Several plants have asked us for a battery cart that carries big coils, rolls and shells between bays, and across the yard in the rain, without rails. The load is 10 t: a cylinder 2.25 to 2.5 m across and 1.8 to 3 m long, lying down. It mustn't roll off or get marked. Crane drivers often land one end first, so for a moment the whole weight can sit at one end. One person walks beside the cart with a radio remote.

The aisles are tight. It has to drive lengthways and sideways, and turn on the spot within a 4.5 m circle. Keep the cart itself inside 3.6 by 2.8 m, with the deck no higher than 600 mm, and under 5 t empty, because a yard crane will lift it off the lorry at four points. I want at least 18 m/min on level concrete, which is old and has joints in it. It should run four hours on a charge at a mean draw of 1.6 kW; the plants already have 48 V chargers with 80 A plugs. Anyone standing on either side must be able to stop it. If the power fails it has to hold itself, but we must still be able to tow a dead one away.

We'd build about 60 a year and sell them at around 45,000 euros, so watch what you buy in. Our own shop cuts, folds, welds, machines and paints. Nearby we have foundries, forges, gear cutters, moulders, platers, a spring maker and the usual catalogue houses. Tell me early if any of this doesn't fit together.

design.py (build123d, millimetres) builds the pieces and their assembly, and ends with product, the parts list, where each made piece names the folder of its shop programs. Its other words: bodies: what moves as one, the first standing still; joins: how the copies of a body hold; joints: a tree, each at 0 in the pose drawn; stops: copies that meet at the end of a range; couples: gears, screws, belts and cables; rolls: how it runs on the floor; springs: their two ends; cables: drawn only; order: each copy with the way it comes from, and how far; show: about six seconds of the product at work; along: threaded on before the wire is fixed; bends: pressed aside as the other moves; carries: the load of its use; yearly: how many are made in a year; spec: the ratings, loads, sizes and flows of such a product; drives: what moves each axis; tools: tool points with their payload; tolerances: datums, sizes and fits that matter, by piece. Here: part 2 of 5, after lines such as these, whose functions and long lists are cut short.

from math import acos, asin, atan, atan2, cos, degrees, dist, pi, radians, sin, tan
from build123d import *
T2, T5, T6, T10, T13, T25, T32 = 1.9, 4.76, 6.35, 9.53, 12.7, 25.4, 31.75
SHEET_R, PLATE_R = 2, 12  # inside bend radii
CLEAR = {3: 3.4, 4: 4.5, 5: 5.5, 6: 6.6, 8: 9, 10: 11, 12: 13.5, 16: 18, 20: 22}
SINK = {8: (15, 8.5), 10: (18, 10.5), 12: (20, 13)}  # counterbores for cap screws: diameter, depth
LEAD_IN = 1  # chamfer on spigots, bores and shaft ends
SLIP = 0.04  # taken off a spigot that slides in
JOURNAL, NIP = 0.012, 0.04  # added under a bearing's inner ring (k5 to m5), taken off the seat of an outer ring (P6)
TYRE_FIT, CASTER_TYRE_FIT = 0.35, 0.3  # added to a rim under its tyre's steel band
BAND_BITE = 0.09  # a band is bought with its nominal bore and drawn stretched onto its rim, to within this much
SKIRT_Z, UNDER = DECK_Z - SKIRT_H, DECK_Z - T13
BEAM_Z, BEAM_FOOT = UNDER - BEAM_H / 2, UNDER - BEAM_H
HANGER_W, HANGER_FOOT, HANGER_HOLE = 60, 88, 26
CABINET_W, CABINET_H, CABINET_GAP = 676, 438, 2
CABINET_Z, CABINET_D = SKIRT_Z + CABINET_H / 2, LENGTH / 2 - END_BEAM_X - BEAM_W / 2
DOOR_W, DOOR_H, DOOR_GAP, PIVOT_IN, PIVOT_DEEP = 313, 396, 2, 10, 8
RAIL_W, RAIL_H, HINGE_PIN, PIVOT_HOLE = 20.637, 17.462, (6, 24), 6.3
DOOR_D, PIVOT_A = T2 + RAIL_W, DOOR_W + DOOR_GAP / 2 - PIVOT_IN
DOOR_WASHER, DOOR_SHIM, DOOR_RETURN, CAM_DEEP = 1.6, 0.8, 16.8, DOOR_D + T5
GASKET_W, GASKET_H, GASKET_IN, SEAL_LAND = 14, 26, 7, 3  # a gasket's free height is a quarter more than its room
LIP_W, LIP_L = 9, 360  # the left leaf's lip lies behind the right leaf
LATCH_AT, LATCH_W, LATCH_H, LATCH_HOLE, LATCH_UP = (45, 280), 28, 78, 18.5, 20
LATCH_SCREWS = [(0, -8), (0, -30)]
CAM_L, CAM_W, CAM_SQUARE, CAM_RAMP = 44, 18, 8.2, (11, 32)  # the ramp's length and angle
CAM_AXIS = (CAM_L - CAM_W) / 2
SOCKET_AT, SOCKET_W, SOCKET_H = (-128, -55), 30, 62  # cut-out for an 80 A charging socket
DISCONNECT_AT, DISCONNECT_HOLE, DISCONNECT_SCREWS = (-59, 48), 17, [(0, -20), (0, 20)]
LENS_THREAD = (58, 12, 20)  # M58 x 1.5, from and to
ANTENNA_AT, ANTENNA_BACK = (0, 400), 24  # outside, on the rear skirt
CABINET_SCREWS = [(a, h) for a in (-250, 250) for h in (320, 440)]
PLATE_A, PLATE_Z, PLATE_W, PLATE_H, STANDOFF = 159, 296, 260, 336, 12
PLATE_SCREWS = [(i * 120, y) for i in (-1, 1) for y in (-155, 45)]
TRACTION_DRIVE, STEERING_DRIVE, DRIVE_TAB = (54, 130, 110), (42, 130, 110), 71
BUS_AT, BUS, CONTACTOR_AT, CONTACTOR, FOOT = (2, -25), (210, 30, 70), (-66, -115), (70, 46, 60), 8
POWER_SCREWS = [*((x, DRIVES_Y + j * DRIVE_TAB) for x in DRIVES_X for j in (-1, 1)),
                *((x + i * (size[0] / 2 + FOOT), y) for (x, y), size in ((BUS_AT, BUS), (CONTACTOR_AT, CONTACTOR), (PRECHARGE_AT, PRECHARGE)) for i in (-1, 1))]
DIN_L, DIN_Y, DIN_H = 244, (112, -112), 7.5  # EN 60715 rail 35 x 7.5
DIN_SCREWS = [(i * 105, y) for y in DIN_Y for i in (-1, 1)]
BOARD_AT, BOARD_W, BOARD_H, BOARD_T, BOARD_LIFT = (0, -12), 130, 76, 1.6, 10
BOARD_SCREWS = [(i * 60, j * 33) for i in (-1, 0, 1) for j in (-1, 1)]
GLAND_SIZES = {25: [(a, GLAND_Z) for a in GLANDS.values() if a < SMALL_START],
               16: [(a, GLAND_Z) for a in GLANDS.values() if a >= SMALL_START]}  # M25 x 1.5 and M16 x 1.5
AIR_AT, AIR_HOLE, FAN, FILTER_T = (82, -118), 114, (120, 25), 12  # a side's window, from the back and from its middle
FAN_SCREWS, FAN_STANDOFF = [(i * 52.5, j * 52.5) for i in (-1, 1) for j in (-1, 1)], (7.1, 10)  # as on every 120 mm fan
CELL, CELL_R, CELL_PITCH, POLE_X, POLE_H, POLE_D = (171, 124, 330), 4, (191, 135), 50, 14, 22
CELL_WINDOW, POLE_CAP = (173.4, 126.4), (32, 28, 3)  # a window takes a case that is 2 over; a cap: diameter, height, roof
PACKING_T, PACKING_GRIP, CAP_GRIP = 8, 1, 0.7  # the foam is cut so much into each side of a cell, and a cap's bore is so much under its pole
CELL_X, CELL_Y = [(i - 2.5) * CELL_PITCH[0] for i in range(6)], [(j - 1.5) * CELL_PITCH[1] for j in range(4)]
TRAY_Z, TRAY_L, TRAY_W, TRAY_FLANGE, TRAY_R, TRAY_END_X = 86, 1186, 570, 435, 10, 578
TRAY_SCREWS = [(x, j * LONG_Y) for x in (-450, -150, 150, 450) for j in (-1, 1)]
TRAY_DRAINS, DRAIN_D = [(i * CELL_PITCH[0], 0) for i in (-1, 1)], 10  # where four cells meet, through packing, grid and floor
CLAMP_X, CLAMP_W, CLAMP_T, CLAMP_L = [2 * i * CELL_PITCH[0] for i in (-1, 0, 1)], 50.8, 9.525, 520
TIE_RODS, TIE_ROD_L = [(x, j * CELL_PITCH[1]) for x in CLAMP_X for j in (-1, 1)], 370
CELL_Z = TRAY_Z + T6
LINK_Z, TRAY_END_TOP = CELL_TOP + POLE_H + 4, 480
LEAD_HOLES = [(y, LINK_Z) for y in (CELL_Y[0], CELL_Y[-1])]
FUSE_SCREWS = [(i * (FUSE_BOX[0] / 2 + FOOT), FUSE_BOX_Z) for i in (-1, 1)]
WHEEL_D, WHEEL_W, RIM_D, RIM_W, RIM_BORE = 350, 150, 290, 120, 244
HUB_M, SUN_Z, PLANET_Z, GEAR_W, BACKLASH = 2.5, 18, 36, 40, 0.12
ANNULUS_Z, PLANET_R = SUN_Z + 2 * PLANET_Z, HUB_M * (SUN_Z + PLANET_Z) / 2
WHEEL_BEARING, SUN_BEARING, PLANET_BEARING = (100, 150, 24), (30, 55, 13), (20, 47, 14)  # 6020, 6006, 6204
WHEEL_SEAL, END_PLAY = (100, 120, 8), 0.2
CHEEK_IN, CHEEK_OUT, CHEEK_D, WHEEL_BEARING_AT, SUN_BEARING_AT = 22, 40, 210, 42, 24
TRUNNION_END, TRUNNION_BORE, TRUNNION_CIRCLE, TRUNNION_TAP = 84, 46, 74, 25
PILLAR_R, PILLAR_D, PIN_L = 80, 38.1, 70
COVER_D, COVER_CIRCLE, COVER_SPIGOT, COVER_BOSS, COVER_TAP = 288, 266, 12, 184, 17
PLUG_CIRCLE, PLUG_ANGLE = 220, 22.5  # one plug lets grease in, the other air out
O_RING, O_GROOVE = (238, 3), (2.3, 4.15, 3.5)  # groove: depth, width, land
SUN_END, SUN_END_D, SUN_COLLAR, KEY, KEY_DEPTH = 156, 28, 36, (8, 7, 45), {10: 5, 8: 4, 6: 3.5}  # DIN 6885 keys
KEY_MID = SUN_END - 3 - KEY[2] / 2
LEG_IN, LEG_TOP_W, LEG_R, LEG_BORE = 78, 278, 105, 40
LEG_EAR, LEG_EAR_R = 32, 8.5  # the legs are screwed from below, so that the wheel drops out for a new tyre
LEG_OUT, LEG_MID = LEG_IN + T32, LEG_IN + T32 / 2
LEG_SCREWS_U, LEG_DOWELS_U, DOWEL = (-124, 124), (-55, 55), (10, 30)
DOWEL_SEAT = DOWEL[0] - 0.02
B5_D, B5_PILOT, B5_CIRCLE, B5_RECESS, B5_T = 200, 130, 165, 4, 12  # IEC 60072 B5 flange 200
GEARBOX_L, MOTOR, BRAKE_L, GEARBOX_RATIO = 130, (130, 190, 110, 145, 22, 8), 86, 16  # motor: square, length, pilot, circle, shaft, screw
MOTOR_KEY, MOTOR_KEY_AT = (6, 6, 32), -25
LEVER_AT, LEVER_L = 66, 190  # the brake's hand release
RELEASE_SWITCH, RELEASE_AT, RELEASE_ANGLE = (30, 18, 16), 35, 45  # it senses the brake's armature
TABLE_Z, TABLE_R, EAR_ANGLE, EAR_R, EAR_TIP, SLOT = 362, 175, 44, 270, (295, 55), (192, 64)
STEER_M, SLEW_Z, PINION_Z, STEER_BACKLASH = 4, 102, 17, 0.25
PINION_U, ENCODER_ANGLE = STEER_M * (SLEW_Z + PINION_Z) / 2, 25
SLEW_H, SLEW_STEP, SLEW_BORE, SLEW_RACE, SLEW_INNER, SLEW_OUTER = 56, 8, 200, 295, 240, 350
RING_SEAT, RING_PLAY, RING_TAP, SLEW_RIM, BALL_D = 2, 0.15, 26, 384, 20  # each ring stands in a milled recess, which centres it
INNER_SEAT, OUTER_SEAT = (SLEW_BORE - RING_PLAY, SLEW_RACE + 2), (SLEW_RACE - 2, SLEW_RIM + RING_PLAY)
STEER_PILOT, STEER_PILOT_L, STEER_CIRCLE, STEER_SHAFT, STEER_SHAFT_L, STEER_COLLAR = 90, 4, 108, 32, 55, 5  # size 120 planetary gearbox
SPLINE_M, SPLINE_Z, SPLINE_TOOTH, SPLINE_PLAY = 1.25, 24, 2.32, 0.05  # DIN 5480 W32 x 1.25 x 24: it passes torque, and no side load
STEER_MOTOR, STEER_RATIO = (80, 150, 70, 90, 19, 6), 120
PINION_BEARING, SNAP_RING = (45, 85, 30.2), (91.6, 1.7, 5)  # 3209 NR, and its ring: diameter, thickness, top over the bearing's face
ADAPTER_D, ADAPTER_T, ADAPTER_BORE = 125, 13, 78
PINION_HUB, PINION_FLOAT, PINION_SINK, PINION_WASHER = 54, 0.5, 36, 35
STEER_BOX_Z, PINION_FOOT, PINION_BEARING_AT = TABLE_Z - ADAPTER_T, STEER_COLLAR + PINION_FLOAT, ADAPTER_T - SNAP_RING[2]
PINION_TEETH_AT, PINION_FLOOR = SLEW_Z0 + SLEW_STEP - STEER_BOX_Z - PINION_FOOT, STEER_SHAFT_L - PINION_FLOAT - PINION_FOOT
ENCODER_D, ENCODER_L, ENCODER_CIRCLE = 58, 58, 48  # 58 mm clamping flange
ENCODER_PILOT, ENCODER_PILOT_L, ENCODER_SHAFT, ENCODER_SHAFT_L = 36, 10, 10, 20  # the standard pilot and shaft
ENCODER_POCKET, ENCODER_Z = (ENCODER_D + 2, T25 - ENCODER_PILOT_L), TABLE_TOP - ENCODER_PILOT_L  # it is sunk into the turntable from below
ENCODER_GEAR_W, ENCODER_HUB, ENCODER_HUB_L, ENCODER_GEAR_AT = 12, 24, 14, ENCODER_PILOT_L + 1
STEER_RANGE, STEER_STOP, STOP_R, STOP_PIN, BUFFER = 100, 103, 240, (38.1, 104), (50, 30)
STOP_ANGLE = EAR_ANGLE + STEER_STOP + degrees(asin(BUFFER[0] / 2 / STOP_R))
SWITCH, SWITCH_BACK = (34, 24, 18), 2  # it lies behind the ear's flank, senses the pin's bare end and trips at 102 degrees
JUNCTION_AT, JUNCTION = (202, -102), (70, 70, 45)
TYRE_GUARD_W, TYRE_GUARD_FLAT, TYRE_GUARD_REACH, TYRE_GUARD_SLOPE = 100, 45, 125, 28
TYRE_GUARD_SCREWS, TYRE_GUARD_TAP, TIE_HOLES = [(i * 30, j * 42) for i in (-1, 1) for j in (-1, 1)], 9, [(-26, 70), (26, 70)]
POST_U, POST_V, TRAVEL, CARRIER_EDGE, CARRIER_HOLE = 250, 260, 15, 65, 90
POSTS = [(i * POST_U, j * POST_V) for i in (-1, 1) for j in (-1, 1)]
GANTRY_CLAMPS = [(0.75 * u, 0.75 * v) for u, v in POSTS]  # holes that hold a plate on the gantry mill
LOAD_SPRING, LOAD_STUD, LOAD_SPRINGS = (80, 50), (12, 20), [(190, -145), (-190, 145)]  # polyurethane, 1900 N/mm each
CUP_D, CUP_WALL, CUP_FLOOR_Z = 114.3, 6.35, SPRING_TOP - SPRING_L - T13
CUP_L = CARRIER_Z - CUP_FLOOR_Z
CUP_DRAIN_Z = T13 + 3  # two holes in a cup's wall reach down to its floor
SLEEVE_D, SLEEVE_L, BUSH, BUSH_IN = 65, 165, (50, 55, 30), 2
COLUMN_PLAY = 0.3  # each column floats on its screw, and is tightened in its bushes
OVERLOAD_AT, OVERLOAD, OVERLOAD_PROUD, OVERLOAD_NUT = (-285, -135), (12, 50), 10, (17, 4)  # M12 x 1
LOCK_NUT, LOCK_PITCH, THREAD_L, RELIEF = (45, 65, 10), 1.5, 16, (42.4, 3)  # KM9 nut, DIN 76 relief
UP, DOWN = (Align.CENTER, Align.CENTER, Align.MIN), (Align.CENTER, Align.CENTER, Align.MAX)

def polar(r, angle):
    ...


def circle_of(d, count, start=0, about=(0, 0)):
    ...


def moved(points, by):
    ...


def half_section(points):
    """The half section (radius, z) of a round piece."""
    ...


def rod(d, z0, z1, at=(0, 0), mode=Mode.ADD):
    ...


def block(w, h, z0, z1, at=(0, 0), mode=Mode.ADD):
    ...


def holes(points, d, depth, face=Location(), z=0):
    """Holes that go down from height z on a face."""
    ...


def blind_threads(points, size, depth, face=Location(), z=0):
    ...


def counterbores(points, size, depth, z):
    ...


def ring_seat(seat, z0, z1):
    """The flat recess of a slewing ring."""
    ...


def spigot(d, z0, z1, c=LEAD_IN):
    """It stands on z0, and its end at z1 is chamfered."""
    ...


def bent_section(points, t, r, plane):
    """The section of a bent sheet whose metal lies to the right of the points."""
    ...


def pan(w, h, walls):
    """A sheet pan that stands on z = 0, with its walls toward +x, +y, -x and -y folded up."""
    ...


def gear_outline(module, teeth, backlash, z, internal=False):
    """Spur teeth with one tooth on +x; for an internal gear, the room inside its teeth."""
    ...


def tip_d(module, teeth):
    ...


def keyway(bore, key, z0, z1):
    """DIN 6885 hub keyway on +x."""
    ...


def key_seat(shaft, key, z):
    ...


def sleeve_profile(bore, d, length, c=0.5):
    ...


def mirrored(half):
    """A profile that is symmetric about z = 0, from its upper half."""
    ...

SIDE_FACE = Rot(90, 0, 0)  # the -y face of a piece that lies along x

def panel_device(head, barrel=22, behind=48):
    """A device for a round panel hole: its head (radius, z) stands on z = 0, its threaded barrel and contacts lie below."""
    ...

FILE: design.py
def make_selector():
    with BuildPart() as switch:
        panel_device([(14.5, 0), (14.5, 9), (12, 12), (0, 12)])
        block(7, 24, 12, 26)
        fillet(switch.edges().group_by(Axis.Z)[-1], 2)
    return switch.part


def make_key_switch():
    with BuildPart() as switch:
        panel_device([(14.5, 0), (14.5, 9), (10, 12), (10, 18), (0, 18)])
        with Locations(Pos(0, 0, 28) * Rot(0, 90, 0)):
            Cylinder(11.5, 2.5)
            with Locations((-5, 0, 0)):
                Cylinder(2.5, 2.5, mode=Mode.SUBTRACT)
    return switch.part


def make_battery_gauge():
    with BuildPart() as gauge:
        panel_device([(29, 0), (29, 4), (27, 7), (23, 7), (22, 4), (0, 4)], 52, 45)
        block(30, 10, 3.5, 4, (0, 7), Mode.SUBTRACT)
    return gauge.part


def make_antenna():
    with BuildPart() as antenna:
        panel_device([(40, 0), (40, 14), (32, 23), (0, 25)], behind=ANTENNA_BACK)
    return antenna.part


def make_lamp_base():
    with BuildPart() as base:
        panel_device([(36, 0), (36, 10), (33, 12), (0, 12)], behind=30)
        rod(*LENS_THREAD)
    return base.part


def make_lamp_lens():
    with BuildPart() as lens:
        rod(64, 12, 42)
        fillet(lens.edges().group_by(Axis.Z)[-1], 10)
        rod(*LENS_THREAD, mode=Mode.SUBTRACT)
    return lens.part


def make_disconnect():
    """Emergency disconnect switch: its body lies behind the panel, its stem comes through."""
    with BuildPart() as switch:
        block(62, 70, -88, 0)
        rod(16, 0, 26)
        rod(8, 26, 36)
        holes(DISCONNECT_SCREWS, 5, 10)
    return switch.part


def make_disconnect_knob():
    with BuildPart() as knob:
        revolve(half_section([(0, 12), (4, 12), (4, 0), (13, 0), (15, 8), (29, 12), (29, 18), (25, 22), (14, 24.5), (0, 25)]), Axis.Z)
    return knob.part


def make_charging_socket():
    with BuildPart() as socket:
        block(SOCKET_W + 4, SOCKET_H + 4, 0, 2)
        block(SOCKET_W - 0.2, SOCKET_H - 0.2, -60, 0)
        block(12, SOCKET_H + 1, -T2 - 3, -T2)
        block(SOCKET_W - 6, SOCKET_H - 6, -25, 2, mode=Mode.SUBTRACT)
        block(SOCKET_W - 6, 4, -25, -6)
    return socket.part


# ---------------------------------------------------------------- cabinet

SHELL_D = CABINET_D - T2
SHELL_HOLES = {CLEAR[8]: CABINET_SCREWS, **{d + 0.5: points for d, points in GLAND_SIZES.items()},
               8.7: [p for i in (-1, 1) for p in moved(PLATE_SCREWS, (i * PLATE_A, PLATE_Z))]}
SHELL = [(SKIRT_Z + CABINET_H, SHELL_D), (SKIRT_Z + CABINET_H, 0), (SKIRT_Z, 0), (SKIRT_Z, SHELL_D)]
FLOOR_HOLES = [(i * PIVOT_A, CABINET_D - PIVOT_DEEP) for i in (-1, 1)]  # under the hinge pins, outside the seal
RAIL_L, RAIL_HOLES = CABINET_W - 2 * T2 - 2, [(i * PIVOT_A, RAIL_W / 2 + T2 - PIVOT_DEEP) for i in (-1, 1)]
GASKET_SIZE = (DOOR_W - 2 * GASKET_IN, DOOR_H - 2 * GASKET_IN)
SEAL_OPENING = [size - 2 * (GASKET_W + SEAL_LAND) for size in GASKET_SIZE]
DOOR_A = (DOOR_W + DOOR_GAP) / 2
DOOR_PIVOT = (DOOR_W / 2 - PIVOT_IN, PIVOT_DEEP)
LATCH_ON_DOOR = (LATCH_AT[0] - DOOR_A, CABINET_Z - LATCH_AT[1])
LATCH_HOLES = {LATCH_HOLE: moved([(0, -LATCH_UP)], LATCH_ON_DOOR), CLEAR[4]: moved([(x, -y) for x, y in LATCH_SCREWS], LATCH_ON_DOOR)}


def make_cabinet_shell():
    """Roof, back and floor; the back's outside lies on z = 0."""
    with BuildPart() as shell:
        extrude(bent_section(SHELL, T2, SHEET_R, Plane.YZ), CABINET_W / 2 - T2, both=True)
        for d, points in SHELL_HOLES.items():
            holes(points, d, T2, z=T2)
        holes(FLOOR_HOLES, CLEAR[8], T2, SIDE_FACE, -SKIRT_Z)
    return shell.part


def make_cabinet_side():
    """Its outside lies on z = 0. The window is low on one side of the cabinet and, with the piece turned over, high on the other."""
    with BuildPart() as side:
        with BuildSketch() as outline:
            Rectangle(SHELL_D, CABINET_H, align=(Align.MIN, Align.CENTER))
            fillet(outline.vertices().group_by(Axis.X)[0], SHEET_R + T2)
        extrude(amount=T2)
        holes([AIR_AT], AIR_HOLE, T2, z=T2)
        holes(moved(FAN_SCREWS, AIR_AT), FAN_STANDOFF[0], T2, z=T2)
    return side.part


def make_air_filter():
    """Its slats fall outward, toward -y; the mat behind them is left out"""
    with BuildPart() as louvre:
        with BuildSketch():
            RectangleRounded(FAN[0], FAN[0], 4)
            Circle(AIR_HOLE / 2, mode=Mode.SUBTRACT)
        extrude(amount=FILTER_T)
        for y in range(-48, 49, 8):
            with Locations(Pos(0, y, FILTER_T / 3) * Rot(35, 0, 0)):
                Box(2 * ((AIR_HOLE / 2) ** 2 - max(abs(y) - 5, 0) ** 2) ** 0.5 + 1, 10, 1)
        holes(FAN_SCREWS, CLEAR[4], FILTER_T, z=FILTER_T)
        holes(FAN_SCREWS, FAN_STANDOFF[0] + 0.5, FAN_STANDOFF[1] - T2 + 0.5, z=FAN_STANDOFF[1] - T2 + 0.5)
    return louvre.part


def make_fan():
    """Frame, hub and blades as one solid"""
    side, deep = FAN
    with BuildPart() as fan:
        with BuildSketch():
            RectangleRounded(side, side, 4)
            Circle(AIR_HOLE / 2, mode=Mode.SUBTRACT)
        extrude(amount=deep)
        rod(44, 0, deep - 1)
        for turn in (0, 90):
            with Locations(Rot(0, 0, turn)):
                Box(AIR_HOLE + 2, 5, 3, align=UP)
        with Locations(*[Rot(0, 0, 360 * i / 7) * Pos(37, 0, 14) * Rot(35, 0, 0) for i in range(7)]):
            Box(36, 24, 1.5)
        holes(FAN_SCREWS, CLEAR[4], deep, z=deep)
    return fan.part


def make_cabinet_frame():
    with BuildPart() as frame:
        with BuildSketch():
            Rectangle(CABINET_W, CABINET_H)
            Rectangle(2 * DOOR_W + 3 * DOOR_GAP, DOOR_H + 2 * DOOR_GAP, mode=Mode.SUBTRACT)
        extrude(amount=T2)
    return frame.part


def make_door_rail():
    """Carries the hinge pins. A door comes off when its lower pin is driven out through the floor."""
    with BuildPart() as rail:
        block(RAIL_L, RAIL_W, -RAIL_H, 0)
        holes(RAIL_HOLES, HINGE_PIN[0], RAIL_H)
    return rail.part


def make_seal_frame():
    """It is welded in all round. The doors' gaskets press on it, and the latch's cam goes behind its middle bar."""
    with BuildPart() as frame:
        with BuildSketch():
            Rectangle(CABINET_W - 2 * T2, CABINET_H - 2 * T2)
            with Locations((-DOOR_A, 0), (DOOR_A, 0)):
                RectangleRounded(*SEAL_OPENING, 4, mode=Mode.SUBTRACT)
        extrude(amount=T5)
    return frame.part


def make_door_gasket():
    """A hollow profile, drawn solid at its free height"""
    with BuildPart() as gasket:
        with BuildSketch():
            RectangleRounded(*GASKET_SIZE, GASKET_W + 6)
            RectangleRounded(*(size - 2 * GASKET_W for size in GASKET_SIZE), 6, mode=Mode.SUBTRACT)
        extrude(amount=GASKET_H)
    return gasket.part


def make_door_lip():
    """The right leaf shuts on it and so holds the left one; with the right leaf open it is the finger grip."""
    with BuildPart() as lip:
        block(LIP_W, LIP_L, 0, T2)
    return lip.part


def door_leaf(cut_outs):
    """A leaf with its face on z = 0 and its hinge toward +x."""
    with BuildPart() as leaf:
        pan(DOOR_W, DOOR_H, [DOOR_RETURN] * 4)
        holes([DOOR_PIVOT], PIVOT_HOLE, DOOR_H, SIDE_FACE, DOOR_H / 2)
        for d, points in cut_outs.items():
            holes(points, d, T2, z=T2)
    return leaf.part


def make_left_door():
    return door_leaf({})


def make_right_door():
    return door_leaf(LATCH_HOLES)


def make_latch_body():
    with BuildPart() as latch:
        with BuildSketch():
            RectangleRounded(LATCH_W, LATCH_H, 5)
        extrude(amount=6)
        chamfer(latch.edges().group_by(Axis.Z)[-1], 1.5)
        rod(LATCH_HOLE - 0.5, 0.3 - CAM_DEEP, 0, (0, LATCH_UP))
        holes([(0, LATCH_UP)], 12.1, 40, z=6)
        holes(LATCH_SCREWS, 4, 5, z=5)
    return latch.part


def make_latch_handle():
    end = -CAM_DEEP
    with BuildPart() as handle:
        with BuildSketch(Plane.XY.offset(6.1)):
            with Locations((0, -LATCH_UP)):
                SlotOverall(LATCH_H - 18, 16, rotation=90)
        extrude(amount=4)
        rod(12, end, 6.1)
        block(CAM_SQUARE - 0.2, CAM_SQUARE - 0.2, end - T2 + 0.3, end)
        rod(5, end - T2, end + 8, mode=Mode.SUBTRACT)
    return handle.part


CAM = [(-CAM_W / 2, T2), (CAM_W / 2, T2), *moved([polar(CAM_RAMP[0], -CAM_RAMP[1])], (CAM_W / 2, T2))]


def make_latch_cam():
    """Its leading edge is bent back as a ramp, which draws the door onto its gasket."""
    with BuildPart() as cam:
        extrude(bent_section(CAM, T2, SHEET_R, Plane.YZ), CAM_L / 2, both=True)
        block(CAM_SQUARE, CAM_SQUARE, 0, T2, (CAM_AXIS, 0), Mode.SUBTRACT)
    return cam.part


def mounting_plate(cut_outs):
    with BuildPart() as plate:
        with BuildSketch():
            RectangleRounded(PLATE_W, PLATE_H, 4)
        extrude(amount=T5)
        holes(PLATE_SCREWS, CLEAR[6], T5, z=T5)
        for d, points in cut_outs.items():
            holes(points, d, T5, z=T5)
    return plate.part


def make_power_plate():
    return mounting_plate({4: POWER_SCREWS})


def make_control_plate():
    return mounting_plate({4: DIN_SCREWS, 4.2: moved(BOARD_SCREWS, BOARD_AT)})


def servo_drive(w, h, deep):
    with BuildPart() as drive:
        block(w, h, 0, deep)
        block(w, 2 * DRIVE_TAB + 12, 0, 3)
        holes([(0, j * DRIVE_TAB) for j in (-1, 1)], CLEAR[4], 3, z=3)
        for z in range(12, 48, 8):
            block(10, h, z, z + 4, (5 - w / 2, 0), Mode.SUBTRACT)
        block(w - 14, 24, deep - 1, deep, (0, 40), Mode.SUBTRACT)
    return drive.part


def footed_box(w, h, deep, screw=4):
    """Switchgear with a foot at each side."""
    with BuildPart() as unit:
        block(w, h, 0, deep)
        chamfer(unit.edges().group_by(Axis.Z)[-1], 3)
        block(w + 4 * FOOT, 16, 0, 3)
        holes([(i * (w / 2 + FOOT), 0) for i in (-1, 1)], CLEAR[screw], 3, z=3)
    return unit.part


def make_din_rail():
    with BuildPart() as rail:
        with BuildSketch(Plane.YZ):
            half = [(13.5, 0), (13.5, DIN_H - 1), (17.5, DIN_H - 1), (17.5, DIN_H), (12.5, DIN_H), (12.5, 1)]
            Polygon(*half, *[(-y, z) for y, z in reversed(half)], align=None)
        extrude(amount=DIN_L / 2, both=True)
        holes([(x, 0) for x, _ in DIN_SCREWS[:2]], CLEAR[4], 1, z=1)
    return rail.part


def rail_module(w, h, deep):
    """Control gear that snaps over the lips of a 35 mm rail, whose foot lies on z = 0."""
    with BuildPart() as unit:
        block(w, h, 3, deep - 12)
        block(w, min(45, h - 16), deep - 12, deep)
        block(w, 35.1, DIN_H - 1, DIN_H, mode=Mode.SUBTRACT)
        block(w, 34, 3, DIN_H - 1, mode=Mode.SUBTRACT)
    return unit.part


def make_brake_board():
    with BuildPart() as board:
        block(BOARD_W, BOARD_H, 0, BOARD_T)
        holes(BOARD_SCREWS, 3.2, BOARD_T, z=BOARD_T)
    return board.part


def cable_gland(d):
    r = d / 2
    with BuildPart() as gland:
        hexagon(d + 4, 0, 6)
        revolve(half_section([(0, -10), (r, -10), (r, 0), (r + 1.5, 6), (r + 1.5, 20), (r - 2, 27), (0, 27)]), Axis.Z)
        holes([(0, 0)], 0.6 * d, 37, z=27)
    return gland.part


def make_breather():
    with BuildPart() as vent:
        hexagon(17, 0, 5)
        rod(12, -10, 0)
        rod(16, 5, 9)
    return vent.part


def grommet(hole, bore, wall):
    with BuildPart() as ring:
        a, b = bore / 2, hole / 2
        revolve(half_section([(a + 2, 4), (b + 5, 4), (b + 5, 0), (b, 0), (b, -wall), (b + 0.8, -wall), (b - 1, -wall - 3),
                              (a + 2, -wall - 3), (a, -wall), (a, 1)]), Axis.Z)
    return ring.part


# ---------------------------------------------------------------- battery

TRAY = [(-TRAY_FLANGE, BEAM_FOOT), (-TRAY_W / 2, BEAM_FOOT), (-TRAY_W / 2, CELL_Z), (TRAY_W / 2, CELL_Z), (TRAY_W / 2, BEAM_FOOT), (TRAY_FLANGE, BEAM_FOOT)]
CLAMP_HOLES = [(j * CELL_PITCH[1], 0) for j in (-1, 1)]


def make_battery_tray():
    with BuildPart() as tray:
        extrude(bent_section(TRAY, T6, TRAY_R, Plane.YZ), TRAY_L / 2, both=True)
        holes(TRAY_SCREWS, CLEAR[12], T6, z=BEAM_FOOT)
        holes(TIE_RODS, CLEAR[10], T6, z=CELL_Z)
        holes(TRAY_DRAINS, DRAIN_D, T6, z=CELL_Z)
    return tray.part


def make_tray_end():
    with BuildPart() as end:
        with BuildSketch() as outline:
            with Locations((0, CELL_Z)):
                Rectangle(TRAY_W, TRAY_END_TOP - CELL_Z, align=(Align.CENTER, Align.MIN))
            chamfer(outline.vertices().group_by(Axis.Y)[0], TRAY_R + 2)
        extrude(amount=T6)
        holes(FUSE_SCREWS, 6, T6, z=T6)
        holes(LEAD_HOLES, HANGER_HOLE, T6, z=T6)
    return end.part


def cell_lattice(window, corner, t):
    with BuildPart() as grid:
        with BuildSketch():
            Rectangle(2 * TRAY_END_X - 2, TRAY_W - 2 * TRAY_R - 2)
            with GridLocations(*CELL_PITCH, len(CELL_X), len(CELL_Y)):
                RectangleRounded(*window, corner, mode=Mode.SUBTRACT)
        extrude(amount=t)
        holes(TIE_RODS, CLEAR[10], t, z=t)
        holes(TRAY_DRAINS, DRAIN_D, t, z=t)
    return grid.part


def make_cell_grid():
    """Each window takes one cell, and keeps 11 of air between it and the next."""
    return cell_lattice(CELL_WINDOW, 3, T6)


def make_cell_packing():
    """It lies on the grid, and takes up the play of the cells in their windows."""
    return cell_lattice([size - 2 * PACKING_GRIP for size in CELL[:2]], CELL_R, PACKING_T)


def make_cell_clamp():
    """It lies among the poles, so it is an insulator."""
    with BuildPart() as bar:
        block(CLAMP_L, CLAMP_W, 0, CLAMP_T)
        holes(CLAMP_HOLES, CLEAR[10], CLAMP_T, z=CLAMP_T)
    return bar.part


def make_cell():
    with BuildPart() as cell:
        with BuildSketch():
            RectangleRounded(*CELL[:2], CELL_R)
        extrude(amount=CELL[2])
        rod(30, CELL[2], CELL[2] + 5)
        for i in (-1, 1):
            rod(POLE_D, CELL[2], CELL[2] + POLE_H, (i * POLE_X, 0))
    return cell.part


def make_pole_cap():
    """It covers a pole and its lug; the link leaves toward +x."""
    d, high, roof = POLE_CAP
    with BuildPart() as cap:
        spigot(d, 0, high, roof)
        rod(POLE_D - CAP_GRIP, 0, high - roof, mode=Mode.SUBTRACT)
        block(d / 2, 13, POLE_H - roof, high - roof, (d / 4, 0), Mode.SUBTRACT)
    return cap.part


# ---------------------------------------------------------------- drive wheel

PLANETS, PILLARS = circle_of(2 * PLANET_R, 3), circle_of(2 * PILLAR_R, 3, 60)
TRUNNION_SCREWS, COVER_SCREWS, B5_SCREWS = circle_of(TRUNNION_CIRCLE, 6), circle_of(COVER_CIRCLE, 8), circle_of(B5_CIRCLE, 4)
LEG_H, LEG_SEAT = TABLE_Z - WHEEL_D / 2, WHEEL_BEARING[0] + SLIP
LEG_TOP = Pos(0, LEG_H, T32 / 2) * Rot(-90, 0, 0)
GREASE_PLUG = [polar(PLUG_CIRCLE / 2, PLUG_ANGLE)]
LEG_POCKETS, LEG_POCKET = [(i * 47, 128) for i in (-1, 1)], (74, 40, 10, 8)  # width, height, corner, depth
C = LEAD_IN

WHEEL_CORE = mirrored([(HUB_M * (ANNULUS_Z - 2) / 2, GEAR_W / 2), (RIM_BORE / 2, GEAR_W / 2), (RIM_BORE / 2, RIM_W / 2 - 2), (RIM_BORE / 2 + C, RIM_W / 2),
                       ((RIM_D + TYRE_FIT) / 2 - C, RIM_W / 2), ((RIM_D + TYRE_FIT) / 2, RIM_W / 2 - 3)])
SEAT_END = WHEEL_BEARING_AT + WHEEL_BEARING[2] + END_PLAY
SPIGOT_R, SPIGOT_END, BOSS_END = (RIM_BORE - 4 * SLIP) / 2, RIM_W / 2 - COVER_SPIGOT, WHEEL_BEARING_AT + 1  # the tyre shrinks the bore by 0.1
GROOVE_AT, COVER_SEAT, PLANET_SEAT = SPIGOT_END + O_GROOVE[2], WHEEL_BEARING[1] - NIP, PLANET_BEARING[1] - NIP / 2
HUB_COVER = [(COVER_SEAT / 2 + C, BOSS_END), (COVER_BOSS / 2, BOSS_END), (COVER_BOSS / 2 + 5, SPIGOT_END), (SPIGOT_R - C, SPIGOT_END),
             (SPIGOT_R, SPIGOT_END + C), (SPIGOT_R, RIM_W / 2), (COVER_D / 2, RIM_W / 2), (COVER_D / 2, WHEEL_W / 2 - C), (COVER_D / 2 - C, WHEEL_W / 2),
             (WHEEL_SEAL[1] / 2 + C, WHEEL_W / 2), (WHEEL_SEAL[1] / 2, WHEEL_W / 2 - C), (WHEEL_SEAL[1] / 2, SEAT_END), (COVER_SEAT / 2, SEAT_END),
             (COVER_SEAT / 2, BOSS_END + C)]
TRUNNION_D, SUN_JOURNAL = WHEEL_BEARING[0] + JOURNAL, SUN_BEARING[0] + JOURNAL
SUN_SEAT_END = SUN_BEARING_AT + SUN_BEARING[2] + END_PLAY
PLANET_CARRIER = [(SUN_BEARING[1] / 2 + C, CHEEK_IN), (CHEEK_D / 2 - C, CHEEK_IN), (CHEEK_D / 2, CHEEK_IN + C), (CHEEK_D / 2, CHEEK_OUT - C), (CHEEK_D / 2 - C, CHEEK_OUT),
                  (WHEEL_BEARING[0] / 2 + 5, CHEEK_OUT), (WHEEL_BEARING[0] / 2 + 5, WHEEL_BEARING_AT), (TRUNNION_D / 2, WHEEL_BEARING_AT),
                  (TRUNNION_D / 2, TRUNNION_END - C), (TRUNNION_D / 2 - C, TRUNNION_END), (TRUNNION_BORE / 2, TRUNNION_END),
                  (TRUNNION_BORE / 2, SUN_SEAT_END), (SUN_BEARING[1] / 2, SUN_SEAT_END), (SUN_BEARING[1] / 2, CHEEK_IN + C)]
JOURNAL_END = SUN_BEARING_AT + SUN_BEARING[2] + 2
SUN_SHAFT = mirrored([(0, SUN_END), (SUN_END_D / 2 - C, SUN_END), (SUN_END_D / 2, SUN_END - C), (SUN_END_D / 2, JOURNAL_END + C),
                      (SUN_JOURNAL / 2, JOURNAL_END), (SUN_JOURNAL / 2, SUN_BEARING_AT), (SUN_COLLAR / 2, SUN_BEARING_AT),
                      (SUN_COLLAR / 2, GEAR_W / 2 + 1), (tip_d(HUB_M, SUN_Z) / 2, GEAR_W / 2 + 1)])
PIN_DEPTH = PIN_L / 2 - CHEEK_IN + END_PLAY
PLANET_SHOULDER = GEAR_W / 2 - PLANET_BEARING[2] - END_PLAY / 2
PLANET = mirrored([(PLANET_BEARING[1] / 2 - 2.5, PLANET_SHOULDER), (PLANET_SEAT / 2, PLANET_SHOULDER), (PLANET_SEAT / 2, GEAR_W / 2 - C),
                   (PLANET_SEAT / 2 + C, GEAR_W / 2), (tip_d(HUB_M, PLANET_Z) / 2, GEAR_W / 2)])
PLANET_SPACER = sleeve_profile(PLANET_BEARING[0] + 0.1, 26, GEAR_W - 2 * PLANET_BEARING[2], 0.3)


def cut_teeth(module, teeth, backlash, z0, z1):
    """Takes the tooth gaps out of a turned blank."""
    with BuildSketch(Plane.XY.offset(z0)) as blank:
        Circle(tip_d(module, teeth) / 2 + 1)
    extrude(blank.sketch - gear_outline(module, teeth, backlash, z0), z1 - z0, dir=(0, 0, 1), mode=Mode.SUBTRACT)


def tyre(d, rim, w):
    """Polyurethane tread and its steel band, as one solid"""
    bore = rim - BAND_BITE
    with BuildPart() as band:
        revolve(half_section(mirrored([(bore / 2, w / 2), (bore / 2 + 8, w / 2), (d / 2, w / 2 - 4)])), Axis.Z)
        fillet([e for e in band.edges().filter_by(GeomType.CIRCLE) if e.radius > d / 2 - 1], 6)
    return band.part


def make_wheel_core():
    """The rim is the ring gear; it runs in grease."""
    with BuildPart() as core:
        revolve(half_section([(r - (r < RIM_BORE / 2), z) for r, z in WHEEL_CORE]), Axis.Z)
        extrude(gear_outline(HUB_M, ANNULUS_Z, BACKLASH, -GEAR_W / 2, internal=True), GEAR_W, dir=(0, 0, 1), mode=Mode.SUBTRACT)
        for face in (Location(), Rot(180, 0, 0)):
            blind_threads(COVER_SCREWS, 8, COVER_TAP, face, RIM_W / 2)
    return core.part


def make_hub_cover():
    deep, wide, _ = O_GROOVE
    with BuildPart() as cover:
        revolve(half_section(HUB_COVER), Axis.Z)
        revolve(half_section([(SPIGOT_R - deep, GROOVE_AT), (SPIGOT_R + 1, GROOVE_AT), (SPIGOT_R + 1, GROOVE_AT + wide), (SPIGOT_R - deep, GROOVE_AT + wide)]),
                Axis.Z, mode=Mode.SUBTRACT)
        counterbores(COVER_SCREWS, 8, (WHEEL_W - RIM_W) / 2, WHEEL_W / 2)
        holes(GREASE_PLUG, 8, WHEEL_W / 2 - SPIGOT_END, z=WHEEL_W / 2)
        holes(GREASE_PLUG, *SINK[8], z=WHEEL_W / 2)
    return cover.part


def make_planet_carrier():
    """One of two like halves: a cheek for the planet pins, and a trunnion for a wheel bearing."""
    with BuildPart() as carrier:
        revolve(half_section(PLANET_CARRIER), Axis.Z)
        holes(PLANETS, PLANET_BEARING[0], PIN_DEPTH, z=CHEEK_IN + PIN_DEPTH)
        holes(PLANETS, PLANET_BEARING[0] - 0.5, PIN_DEPTH + 0.6, z=CHEEK_IN + PIN_DEPTH + 0.6)
        counterbores(PILLARS, 10, CHEEK_OUT - CHEEK_IN, CHEEK_OUT)
        blind_threads(TRUNNION_SCREWS, 12, TRUNNION_TAP, z=TRUNNION_END)
    return carrier.part


def make_carrier_pillar():
    with BuildPart() as pillar:
        rod(PILLAR_D, 0, 2 * CHEEK_IN)
        chamfer(pillar.edges().filter_by(GeomType.CIRCLE), C)
        holes([(0, 0)], 10, 2 * CHEEK_IN, z=2 * CHEEK_IN)
    return pillar.part


def make_sun_shaft():
    with BuildPart() as shaft:
        revolve(half_section(SUN_SHAFT), Axis.Z)
        cut_teeth(HUB_M, SUN_Z, BACKLASH, -GEAR_W / 2 - 1, GEAR_W / 2 + 1)
        for i in (-1, 1):
            key_seat(SUN_END_D, KEY, i * KEY_MID)
    return shaft.part


def make_planet():
    with BuildPart() as planet:
        revolve(half_section(PLANET), Axis.Z)
        cut_teeth(HUB_M, PLANET_Z, BACKLASH, -GEAR_W / 2, GEAR_W / 2)
    return planet.part


def make_planet_spacer():
    return turned(PLANET_SPACER)


def leg_outline(radius, top, left, right):
    """A round end about the origin, with flanks that run up to a straight top edge."""
    touch = [polar(radius, degrees(atan(top / abs(x))) - degrees(acos(radius / dist((0, 0), (x, top))))) for x in (left, right)]
    a, b = (-touch[0][0], touch[0][1]), touch[1]
    with BuildSketch() as outline:
        with BuildLine():
            Polyline(b, (right, top), (left, top), a)
            ThreePointArc(a, (0, -radius), b)
        make_face()
    return outline.sketch


def eared_outline(stock=0):
    """A round end about the axle, and an ear at each side of the top edge; stock is left on the top edge and under the ears."""
    with BuildSketch() as outline:
        Circle(LEG_R)
        Rectangle(2 * LEG_R, LEG_H, align=(Align.CENTER, Align.MIN))
        with Locations((0, LEG_H - LEG_EAR / 2)):
            Rectangle(LEG_TOP_W, LEG_EAR + 2 * stock)
        fillet([v for v in outline.vertices() if abs(abs(v.X) - LEG_R) < 0.01 and v.Y > LEG_R], LEG_EAR_R)
    return outline.sketch


def make_bracket_leg():
    """Its inner face, on z = 0, takes a trunnion; its outer face the gearbox or the brake."""
    with BuildPart() as leg:
        extrude(eared_outline(), T32, dir=(0, 0, 1))
        rod(LEG_SEAT, 0, TRUNNION_END - LEG_IN, mode=Mode.SUBTRACT)
        holes([(0, 0)], B5_PILOT, B5_RECESS, z=T32)
        holes([(0, 0)], LEG_BORE, T32, z=T32)
        counterbores(TRUNNION_SCREWS, 12, T32 - B5_RECESS, T32 - B5_RECESS)
        holes(B5_SCREWS, 10, T32, z=T32)
        with BuildSketch(Plane.XY.offset(T32)):
            with Locations(*LEG_POCKETS):
                RectangleRounded(*LEG_POCKET[:3])
        extrude(amount=-LEG_POCKET[3], mode=Mode.SUBTRACT)
        holes([(u, 0) for u in LEG_SCREWS_U], CLEAR[12], LEG_EAR, LEG_TOP)
        holes([(u, 0) for u in LEG_DOWELS_U], DOWEL[0], DOWEL[1] / 2 + 1, LEG_TOP)
    return leg.part

def gearbox_case(d, motor):
    """From the output face on z = 0 to the square flange for the motor, with room for both shafts."""
    square, _, pilot, circle, _, screw = motor
    rod(d, 0, GEARBOX_L - 22)
    with BuildSketch(Plane.XY.offset(GEARBOX_L)) as flange:
        RectangleRounded(square, square, 6)
    extrude(flange.sketch, -22)
    holes([(0, 0)], pilot, 4, z=GEARBOX_L)
    holes(circle_of(circle, 4, 45), screw, 18, z=GEARBOX_L)
    for bore, z0, z1 in ((50, -B5_RECESS, GEARBOX_L), (96, 30, 60), (56, 70, 80)):
        rod(bore + 0.1, z0 - 0.05, z1 + 0.05, mode=Mode.SUBTRACT)


def make_traction_gearbox():
    with BuildPart() as case:
        spigot(B5_PILOT - SLIP, 0, 0.5 - B5_RECESS)
        rod(B5_D, 0, B5_T)
        gearbox_case(120, MOTOR)
        holes(B5_SCREWS, CLEAR[10], B5_T, z=B5_T)
    return case.part


def make_traction_output():
    with BuildPart() as output:
        rod(50, -2, 30)
        rod(96, 30, 60)
        rod(SUN_END_D, -2, 50, mode=Mode.SUBTRACT)
        keyway(SUN_END_D, KEY, -2, 50)
    return output.part


def gearbox_input(motor):
    """The keyed hollow shaft that takes the motor's."""
    with BuildPart() as coupling:
        rod(50, 60.1, GEARBOX_L - 6)
        rod(56, 70, 80)
        holes([(0, 0)], motor[4], 42, z=GEARBOX_L - 6)
        keyway(motor[4], MOTOR_KEY, GEARBOX_L - 48, GEARBOX_L - 6)
    return coupling.part


def servo_motor(motor, plugs):
    """Servo motor with its flange on z = 0, its encoder cap at the far end and its plugs on its sides."""
    square, length, pilot, circle, shaft, screw = motor
    with BuildPart() as case:
        with BuildSketch():
            RectangleRounded(square, square, 6)
        extrude(amount=B5_T)
        with BuildSketch(Plane.XY.offset(B5_T)):
            RectangleRounded(square, square, 6)
            with Locations(*circle_of(circle + 2 * screw, 4, 45)):
                RectangleRounded(3.6 * screw, 3.6 * screw, screw, mode=Mode.SUBTRACT)
        extrude(amount=length - B5_T - 20)
        rod(0.8 * square, length - 20, length)
        spigot(pilot - SLIP, 0, -3, C / 2)
        for x, y, z in plugs:
            block(30, 30, z - 15, z + 15, (x * square / 2, y * square / 2))
        holes(circle_of(circle, 4, 45), CLEAR[screw], B5_T, z=B5_T)
        rod(shaft + 0.1, -3, 20, mode=Mode.SUBTRACT)
        rod(square / 2 + 1, 19.9, length - 49.9, mode=Mode.SUBTRACT)
    return case.part


def motor_shaft(motor):
    with BuildPart() as shaft:
        rod(motor[4], -44, 20)
        rod(motor[0] / 2, 20, motor[1] - 50)
        key_seat(motor[4], MOTOR_KEY, MOTOR_KEY_AT)
    return shaft.part


def make_wheel_brake():
    """A hook under the skirt pulls its release lever over, and the cart can be towed."""
    a, pilot, tip = B5_D / 2, (B5_PILOT - SLIP) / 2, 0.5 - B5_RECESS
    with BuildPart() as brake:
        revolve(half_section([(30.05, tip), (pilot - C, tip), (pilot, tip + C), (pilot, 0), (a, 0), (a, 34), (a - 2, 35), (a, 36),
                              (a, BRAKE_L - 6), (a - 4, BRAKE_L - 2), (36, BRAKE_L - 2), (34, BRAKE_L), (0, BRAKE_L), (0, 52), (30.05, 52)]), Axis.Z)
        with BuildSketch(Plane.YZ):
            with Locations((a + 3, LEVER_AT)):
                Rectangle(8, 20)
        revolve(axis=Axis.Z, revolution_arc=180)
        with Locations(Pos(-a, 0, LEVER_AT) * Rot(0, -90, 0)):
            Cylinder(6, LEVER_L - a, align=UP)
        with Locations((-LEVER_L, 0, LEVER_AT)):
            Sphere(14)
        holes(B5_SCREWS, CLEAR[10], BRAKE_L, z=BRAKE_L)
        holes(B5_SCREWS, SINK[10][0], BRAKE_L - B5_T, z=BRAKE_L)
    return brake.part


def make_release_switch():
    """It stands on the brake's rim, and opens while the armature is lifted, by the coil or by the lever."""
    with BuildPart() as switch:
        block(*RELEASE_SWITCH[:2], 0, RELEASE_SWITCH[2])
        chamfer(switch.edges().group_by(Axis.Z)[-1], 2)
    return switch.part


def make_brake_hub():
    with BuildPart() as hub:
        rod(60, -2, 48)
        rod(SUN_END_D, -2, 48, mode=Mode.SUBTRACT)
        keyway(SUN_END_D, KEY, -2, 48)
    return hub.part


# ---------------------------------------------------------------- steering

SLEW_INNER_SCREWS, SLEW_OUTER_SCREWS = circle_of(SLEW_INNER, 12, 15), circle_of(SLEW_OUTER, 12, 15)
LEG_SCREWS, LEG_DOWELS = [(u, j * LEG_MID) for j in (1, -1) for u in LEG_SCREWS_U], [(u, LEG_MID) for u in LEG_DOWELS_U]
PINION_AT, ENCODER_AT = (PINION_U, 0), polar(PINION_U, ENCODER_ANGLE)
STEER_SCREWS, ENCODER_SCREWS = circle_of(STEER_CIRCLE, 4, 45, PINION_AT), circle_of(ENCODER_CIRCLE, 3, 0, ENCODER_AT)
SWITCHES = [Rot(0, 0, j * EAR_ANGLE) * Pos(STOP_R, -j * (SWITCH_BACK + SWITCH[1] / 2)) for j in (1, -1)]
SWITCH_HOLES, JUNCTION_HOLES = [(-10, 0), (10, 0)], [(-20, -20), (20, 20)]
SENSOR_SCREWS = [*(tuple((place * Pos(*p)).position)[:2] for place in SWITCHES for p in SWITCH_HOLES), *moved(JUNCTION_HOLES, JUNCTION_AT)]
PINION_TOP = PINION_TEETH_AT + GEAR_W
PINION_JOURNAL, PINION_SHOULDER, SPLINE_BORE = PINION_BEARING[0] + JOURNAL, PINION_BEARING_AT + PINION_BEARING[2] - PINION_FOOT, STEER_SHAFT - 2 * SPLINE_M
PINION = [(STEER_SHAFT / 2 + C / 2, 0), (PINION_JOURNAL / 2 - C, 0), (PINION_JOURNAL / 2, C), (PINION_JOURNAL / 2, PINION_SHOULDER), (PINION_HUB / 2, PINION_SHOULDER),
          (PINION_HUB / 2, PINION_TEETH_AT), (tip_d(STEER_M, PINION_Z) / 2, PINION_TEETH_AT), (tip_d(STEER_M, PINION_Z) / 2, PINION_TOP), (PINION_SINK / 2, PINION_TOP),
          (PINION_SINK / 2, PINION_FLOOR), (SPLINE_BORE / 2, PINION_FLOOR), (SPLINE_BORE / 2, SPLINE_M + C / 2)]
RING_ROOM = (SNAP_RING[0] / 2 + 0.7, ADAPTER_T - SNAP_RING[1] - 0.3)
ADAPTER = [(STEER_PILOT / 2 + C / 2, 0), (ADAPTER_D / 2 - C, 0), (ADAPTER_D / 2, C), (ADAPTER_D / 2, ADAPTER_T - C), (ADAPTER_D / 2 - C, ADAPTER_T),
           (RING_ROOM[0], ADAPTER_T), RING_ROOM, ((PINION_BEARING[1] + SLIP) / 2, RING_ROOM[1]), ((PINION_BEARING[1] + SLIP) / 2, PINION_BEARING_AT - END_PLAY / 2),
           (ADAPTER_BORE / 2, PINION_BEARING_AT - END_PLAY / 2), (ADAPTER_BORE / 2, STEER_PILOT_L + 0.5), (STEER_PILOT / 2, STEER_PILOT_L + 0.5), (STEER_PILOT / 2, C / 2)]
ADAPTER_SCREWS, PINION_SEAT = circle_of(STEER_CIRCLE, 4, 45), PINION_BEARING[1]  # H7: the outer ring stands still under its load, and its snap ring holds it
ENCODER_GEAR = [(ENCODER_SHAFT / 2, 0), (ENCODER_HUB / 2 - C, 0), (ENCODER_HUB / 2, C), (ENCODER_HUB / 2, ENCODER_HUB_L), (tip_d(STEER_M, PINION_Z) / 2, ENCODER_HUB_L),
                (tip_d(STEER_M, PINION_Z) / 2, ENCODER_HUB_L + ENCODER_GEAR_W), (ENCODER_SHAFT / 2, ENCODER_HUB_L + ENCODER_GEAR_W)]
TYRE_GUARD_DROP = (TYRE_GUARD_REACH - TYRE_GUARD_FLAT) * tan(radians(TYRE_GUARD_SLOPE))
TYRE_GUARD = [(-TYRE_GUARD_REACH, -TYRE_GUARD_DROP), (-TYRE_GUARD_FLAT, 0), (TYRE_GUARD_FLAT, 0), (TYRE_GUARD_REACH, -TYRE_GUARD_DROP)]
TYRE_GUARD_WINGS = [Rot(0, 0, turn) * Pos(0, TYRE_GUARD_FLAT, 0) * Rot(-TYRE_GUARD_SLOPE, 0, 0) for turn in (180, 0)]
SET_SCREW = Pos(ENCODER_HUB / 2, 0, ENCODER_HUB_L / 2) * Rot(0, 90, 0)


def make_turntable():
    """Top of the wheel bracket. Its ear carries the steering gear, and the ear's flanks meet the stop pins."""
    u, v = polar(EAR_R, EAR_ANGLE)
    with BuildPart() as table:
        with BuildSketch() as outline:
            Circle(TABLE_R)
            Polygon((0, 0), (u, -v), (EAR_TIP[0], -EAR_TIP[1]), EAR_TIP, (u, v), align=None)
            fillet([p for p in outline.vertices() if p.X > 0 and abs(p.Y) > 1], 8)
            SlotOverall(*SLOT, mode=Mode.SUBTRACT)
        extrude(amount=T25)
        holes(SLEW_INNER_SCREWS + LEG_SCREWS, 12, T25, z=T25)
        ring_seat(INNER_SEAT, T25 - RING_SEAT, T25)
        holes(LEG_DOWELS, DOWEL_SEAT, T25, z=T25)
        holes([PINION_AT], PINION_SEAT, T25, z=T25)
        counterbores(STEER_SCREWS, 8, T25, T25)
        holes([ENCODER_AT], ENCODER_PILOT, T25, z=T25)
        holes([ENCODER_AT], *ENCODER_POCKET, z=ENCODER_POCKET[1])
        holes(ENCODER_SCREWS + SENSOR_SCREWS, CLEAR[4], T25, z=T25)
        blind_threads(TYRE_GUARD_SCREWS, 5, TYRE_GUARD_TAP, Rot(180, 0, 0))
    return table.part


def make_tyre_guard():
    """A roof over the tyre, under the turntable's slot; the cables are tied down on its wings."""
    with BuildPart() as guard:
        extrude(bent_section(TYRE_GUARD, T2, SHEET_R, Plane.YZ), TYRE_GUARD_W / 2, both=True)
        holes([(v, u) for u, v in TYRE_GUARD_SCREWS], CLEAR[5], T2)
        for wing in TYRE_GUARD_WINGS:
            holes(TIE_HOLES, CLEAR[5], T2, wing)
    return guard.part


def inner_race():
    revolve(half_section(sleeve_profile(SLEW_BORE, SLEW_RACE, SLEW_H - SLEW_STEP, C)), Axis.Z)
    revolve(half_section([(SLEW_RACE / 2 + r, (SLEW_H + z) / 2) for r, z in ((-C, -BALL_D), (BALL_D / 2, -BALL_D), (BALL_D / 2, BALL_D), (-C, BALL_D))]), Axis.Z)


def outer_race():
    spigot(SLEW_RIM, SLEW_STEP, SLEW_H)
    holes([(0, 0)], SLEW_RACE + 0.1, SLEW_H, z=SLEW_H)
    rod(SLEW_RACE + BALL_D + 0.1, (SLEW_H - BALL_D - 0.1) / 2, (SLEW_H + BALL_D + 0.1) / 2, mode=Mode.SUBTRACT)


def make_slewing_inner():
    with BuildPart() as ring:
        inner_race()
        counterbores(SLEW_INNER_SCREWS, 12, SLEW_H - SLEW_STEP, SLEW_H - SLEW_STEP)
    return ring.part


def make_slewing_outer():
    with BuildPart() as ring:
        extrude(gear_outline(STEER_M, SLEW_Z, STEER_BACKLASH, SLEW_STEP), GEAR_W, dir=(0, 0, 1))
        outer_race()
        holes(SLEW_OUTER_SCREWS, 12, RING_TAP, z=SLEW_H)
    return ring.part


def make_steering_gearbox():
    with BuildPart() as case:
        spigot(STEER_PILOT - SLIP, 0, -STEER_PILOT_L)
        gearbox_case(120, STEER_MOTOR)
        holes(ADAPTER_SCREWS, 8, 16, z=16)
    return case.part


def spline(major, play=0):
    """The corners of the spline's teeth, with their 30 degree flanks drawn straight"""
    pitch, radii = SPLINE_M * SPLINE_Z / 2, (SPLINE_BORE / 2 - 0.1 * SPLINE_M, major / 2)
    flank = [(r, degrees((SPLINE_TOOTH / 2 + play - (r - pitch) * tan(radians(30))) / r)) for r in radii]
    return [polar(r, 360 * i / SPLINE_Z + side * a) for i in range(SPLINE_Z) for side in (-1, 1) for r, a in flank[::-side]]


def make_steering_output():
    """Its splined shaft points up from the gearbox's face at z = 0."""
    with BuildPart() as output:
        rod(96, -60, -30)
        rod(50, -30, 3)
        rod(40, 3, STEER_COLLAR)
        with BuildSketch(Plane.XY.offset(STEER_COLLAR)):
            Polygon(*spline(STEER_SHAFT - 0.2 * SPLINE_M), align=None)
        extrude(amount=STEER_SHAFT_L - STEER_COLLAR)
        holes([(0, 0)], 12, 28, z=STEER_SHAFT_L)
    return output.part


def make_steering_pinion():
    """Its hub runs in a double-row bearing in the turntable, which takes the tooth force: 6.3 kN rated, 12 kN at peak."""
    with BuildPart() as pinion:
        revolve(half_section(PINION), Axis.Z)
        cut_teeth(STEER_M, PINION_Z, STEER_BACKLASH, PINION_TEETH_AT, PINION_TOP)
        with BuildSketch():
            Polygon(*spline(STEER_SHAFT, SPLINE_PLAY), align=None)
        extrude(amount=PINION_FLOOR, mode=Mode.SUBTRACT)
    return pinion.part


def make_pinion_bearing_outer():
    """With its snap ring, which lies under the turntable."""
    d, thick, top = SNAP_RING
    with BuildPart() as ring:
        add(outer_ring(*PINION_BEARING))
        revolve(half_section([(PINION_BEARING[1] / 2 - 1, top - thick), (d / 2, top - thick), (d / 2, top), (PINION_BEARING[1] / 2 - 1, top)]), Axis.Z)
    return ring.part


def make_gearbox_adapter():
    """It centres the steering gearbox on the pinion's bearing, and holds that bearing up in the turntable."""
    with BuildPart() as adapter:
        revolve(half_section(ADAPTER), Axis.Z)
        holes(ADAPTER_SCREWS, CLEAR[8], ADAPTER_T, z=ADAPTER_T)
    return adapter.part


def make_pinion_washer():
    return tube(CLEAR[12], PINION_WASHER, T6)


def make_encoder_gear():
    with BuildPart() as gear:
        revolve(half_section(ENCODER_GEAR), Axis.Z)
        cut_teeth(STEER_M, PINION_Z, STEER_BACKLASH, ENCODER_HUB_L, ENCODER_HUB_L + ENCODER_GEAR_W)
        holes([(0, 0)], 4, ENCODER_HUB / 2, SET_SCREW)
    return gear.part


def make_encoder():
    with BuildPart() as encoder:
        rod(ENCODER_D, -ENCODER_L, 0)
        spigot(ENCODER_PILOT - SLIP, 0, ENCODER_PILOT_L)
        holes(circle_of(ENCODER_CIRCLE, 3), 4, 8)
        holes([(0, 0)], ENCODER_SHAFT + 0.1, 30, z=ENCODER_PILOT_L)
    return encoder.part


def make_encoder_shaft():
    top = ENCODER_PILOT_L + ENCODER_SHAFT_L
    with BuildPart() as shaft:
        rod(ENCODER_SHAFT, -19.9, top)
        block(2, ENCODER_SHAFT, ENCODER_GEAR_AT, top, (ENCODER_SHAFT / 2, 0), Mode.SUBTRACT)
    return shaft.part


def hanging_box(w, h, deep, threads):
    with BuildPart() as box:
        with BuildSketch():
            RectangleRounded(w, h, 3)
        extrude(amount=-deep)
        holes(threads, 4, 8)
    return box.part


# ---------------------------------------------------------------- suspension

STOP_PINS = [polar(STOP_R, j * STOP_ANGLE) for j in (1, -1)]
SLEEVE = sleeve_profile(BUSH[1], SLEEVE_D, SLEEVE_L, C)
COLUMN_D = BUSH[0] - COLUMN_PLAY


def make_spring_carrier():
    with BuildPart() as carrier:
        with BuildSketch():
            RectangleRounded(2 * (POST_U + CARRIER_EDGE), 2 * (POST_V + CARRIER_EDGE), CARRIER_EDGE)
        extrude(amount=T25)
        holes(POSTS, CUP_D - 2 * CUP_WALL, T25, z=T25)
        holes([(0, 0)], CARRIER_HOLE, T25, z=T25)
        holes(SLEW_OUTER_SCREWS, CLEAR[12], T25, z=T25)
        holes(LOAD_SPRINGS, LOAD_STUD[0], T25, z=T25)
        holes(GANTRY_CLAMPS, CLEAR[6], T25, z=T25)
        holes([OVERLOAD_AT], CLEAR[OVERLOAD[0]], T25, z=T25)
        ring_seat(OUTER_SEAT, 0, RING_SEAT)
    return carrier.part


def tube(bore, d, length):
    with BuildPart() as ring:
        rod(d, 0, length)
        rod(bore, 0, length, mode=Mode.SUBTRACT)
    return ring.part


def turned(profile):
    with BuildPart() as piece:
        revolve(half_section(profile), Axis.Z)
    return piece.part


def make_spring_cup():
    with BuildPart() as cup:
        rod(CUP_D, 0, CUP_L)
        rod(CUP_D - 2 * CUP_WALL, 0, CUP_L, mode=Mode.SUBTRACT)
        holes([(0, CUP_DRAIN_Z)], DRAIN_D, CUP_D, SIDE_FACE, CUP_D / 2)
    return cup.part


def make_cup_floor():
    return tube(SLEEVE_D + 0.4, CUP_D - 2 * CUP_WALL - 0.4, T13)


def make_guide_sleeve():
    """A carrier's four sleeves are reamed right through in one jig, after welding."""
    return turned(SLEEVE)


def threaded_pin(head, shank, length):
    """A headed pin for a KM9 nut: the head lies below z = 0, the thread beyond the shank's length."""
    (head_d, head_h), thread = head, LOCK_NUT[0] / 2
    return [(0, -head_h), (head_d / 2 - C, -head_h), (head_d / 2, C - head_h), (head_d / 2, -C), (head_d / 2 - C, 0), (shank / 2, 0), (shank / 2, length - C),
            (shank / 2 - C, length), (thread, length), (thread, length + THREAD_L - 1.5), (thread - 1.5, length + THREAD_L), (0, length + THREAD_L)]


def thread_relief(length):
    revolve(half_section([(RELIEF[0] / 2, length), (LOCK_NUT[0], length), (LOCK_NUT[0], length + RELIEF[1]), (RELIEF[0] / 2, length + RELIEF[1])]), Axis.Z, mode=Mode.SUBTRACT)
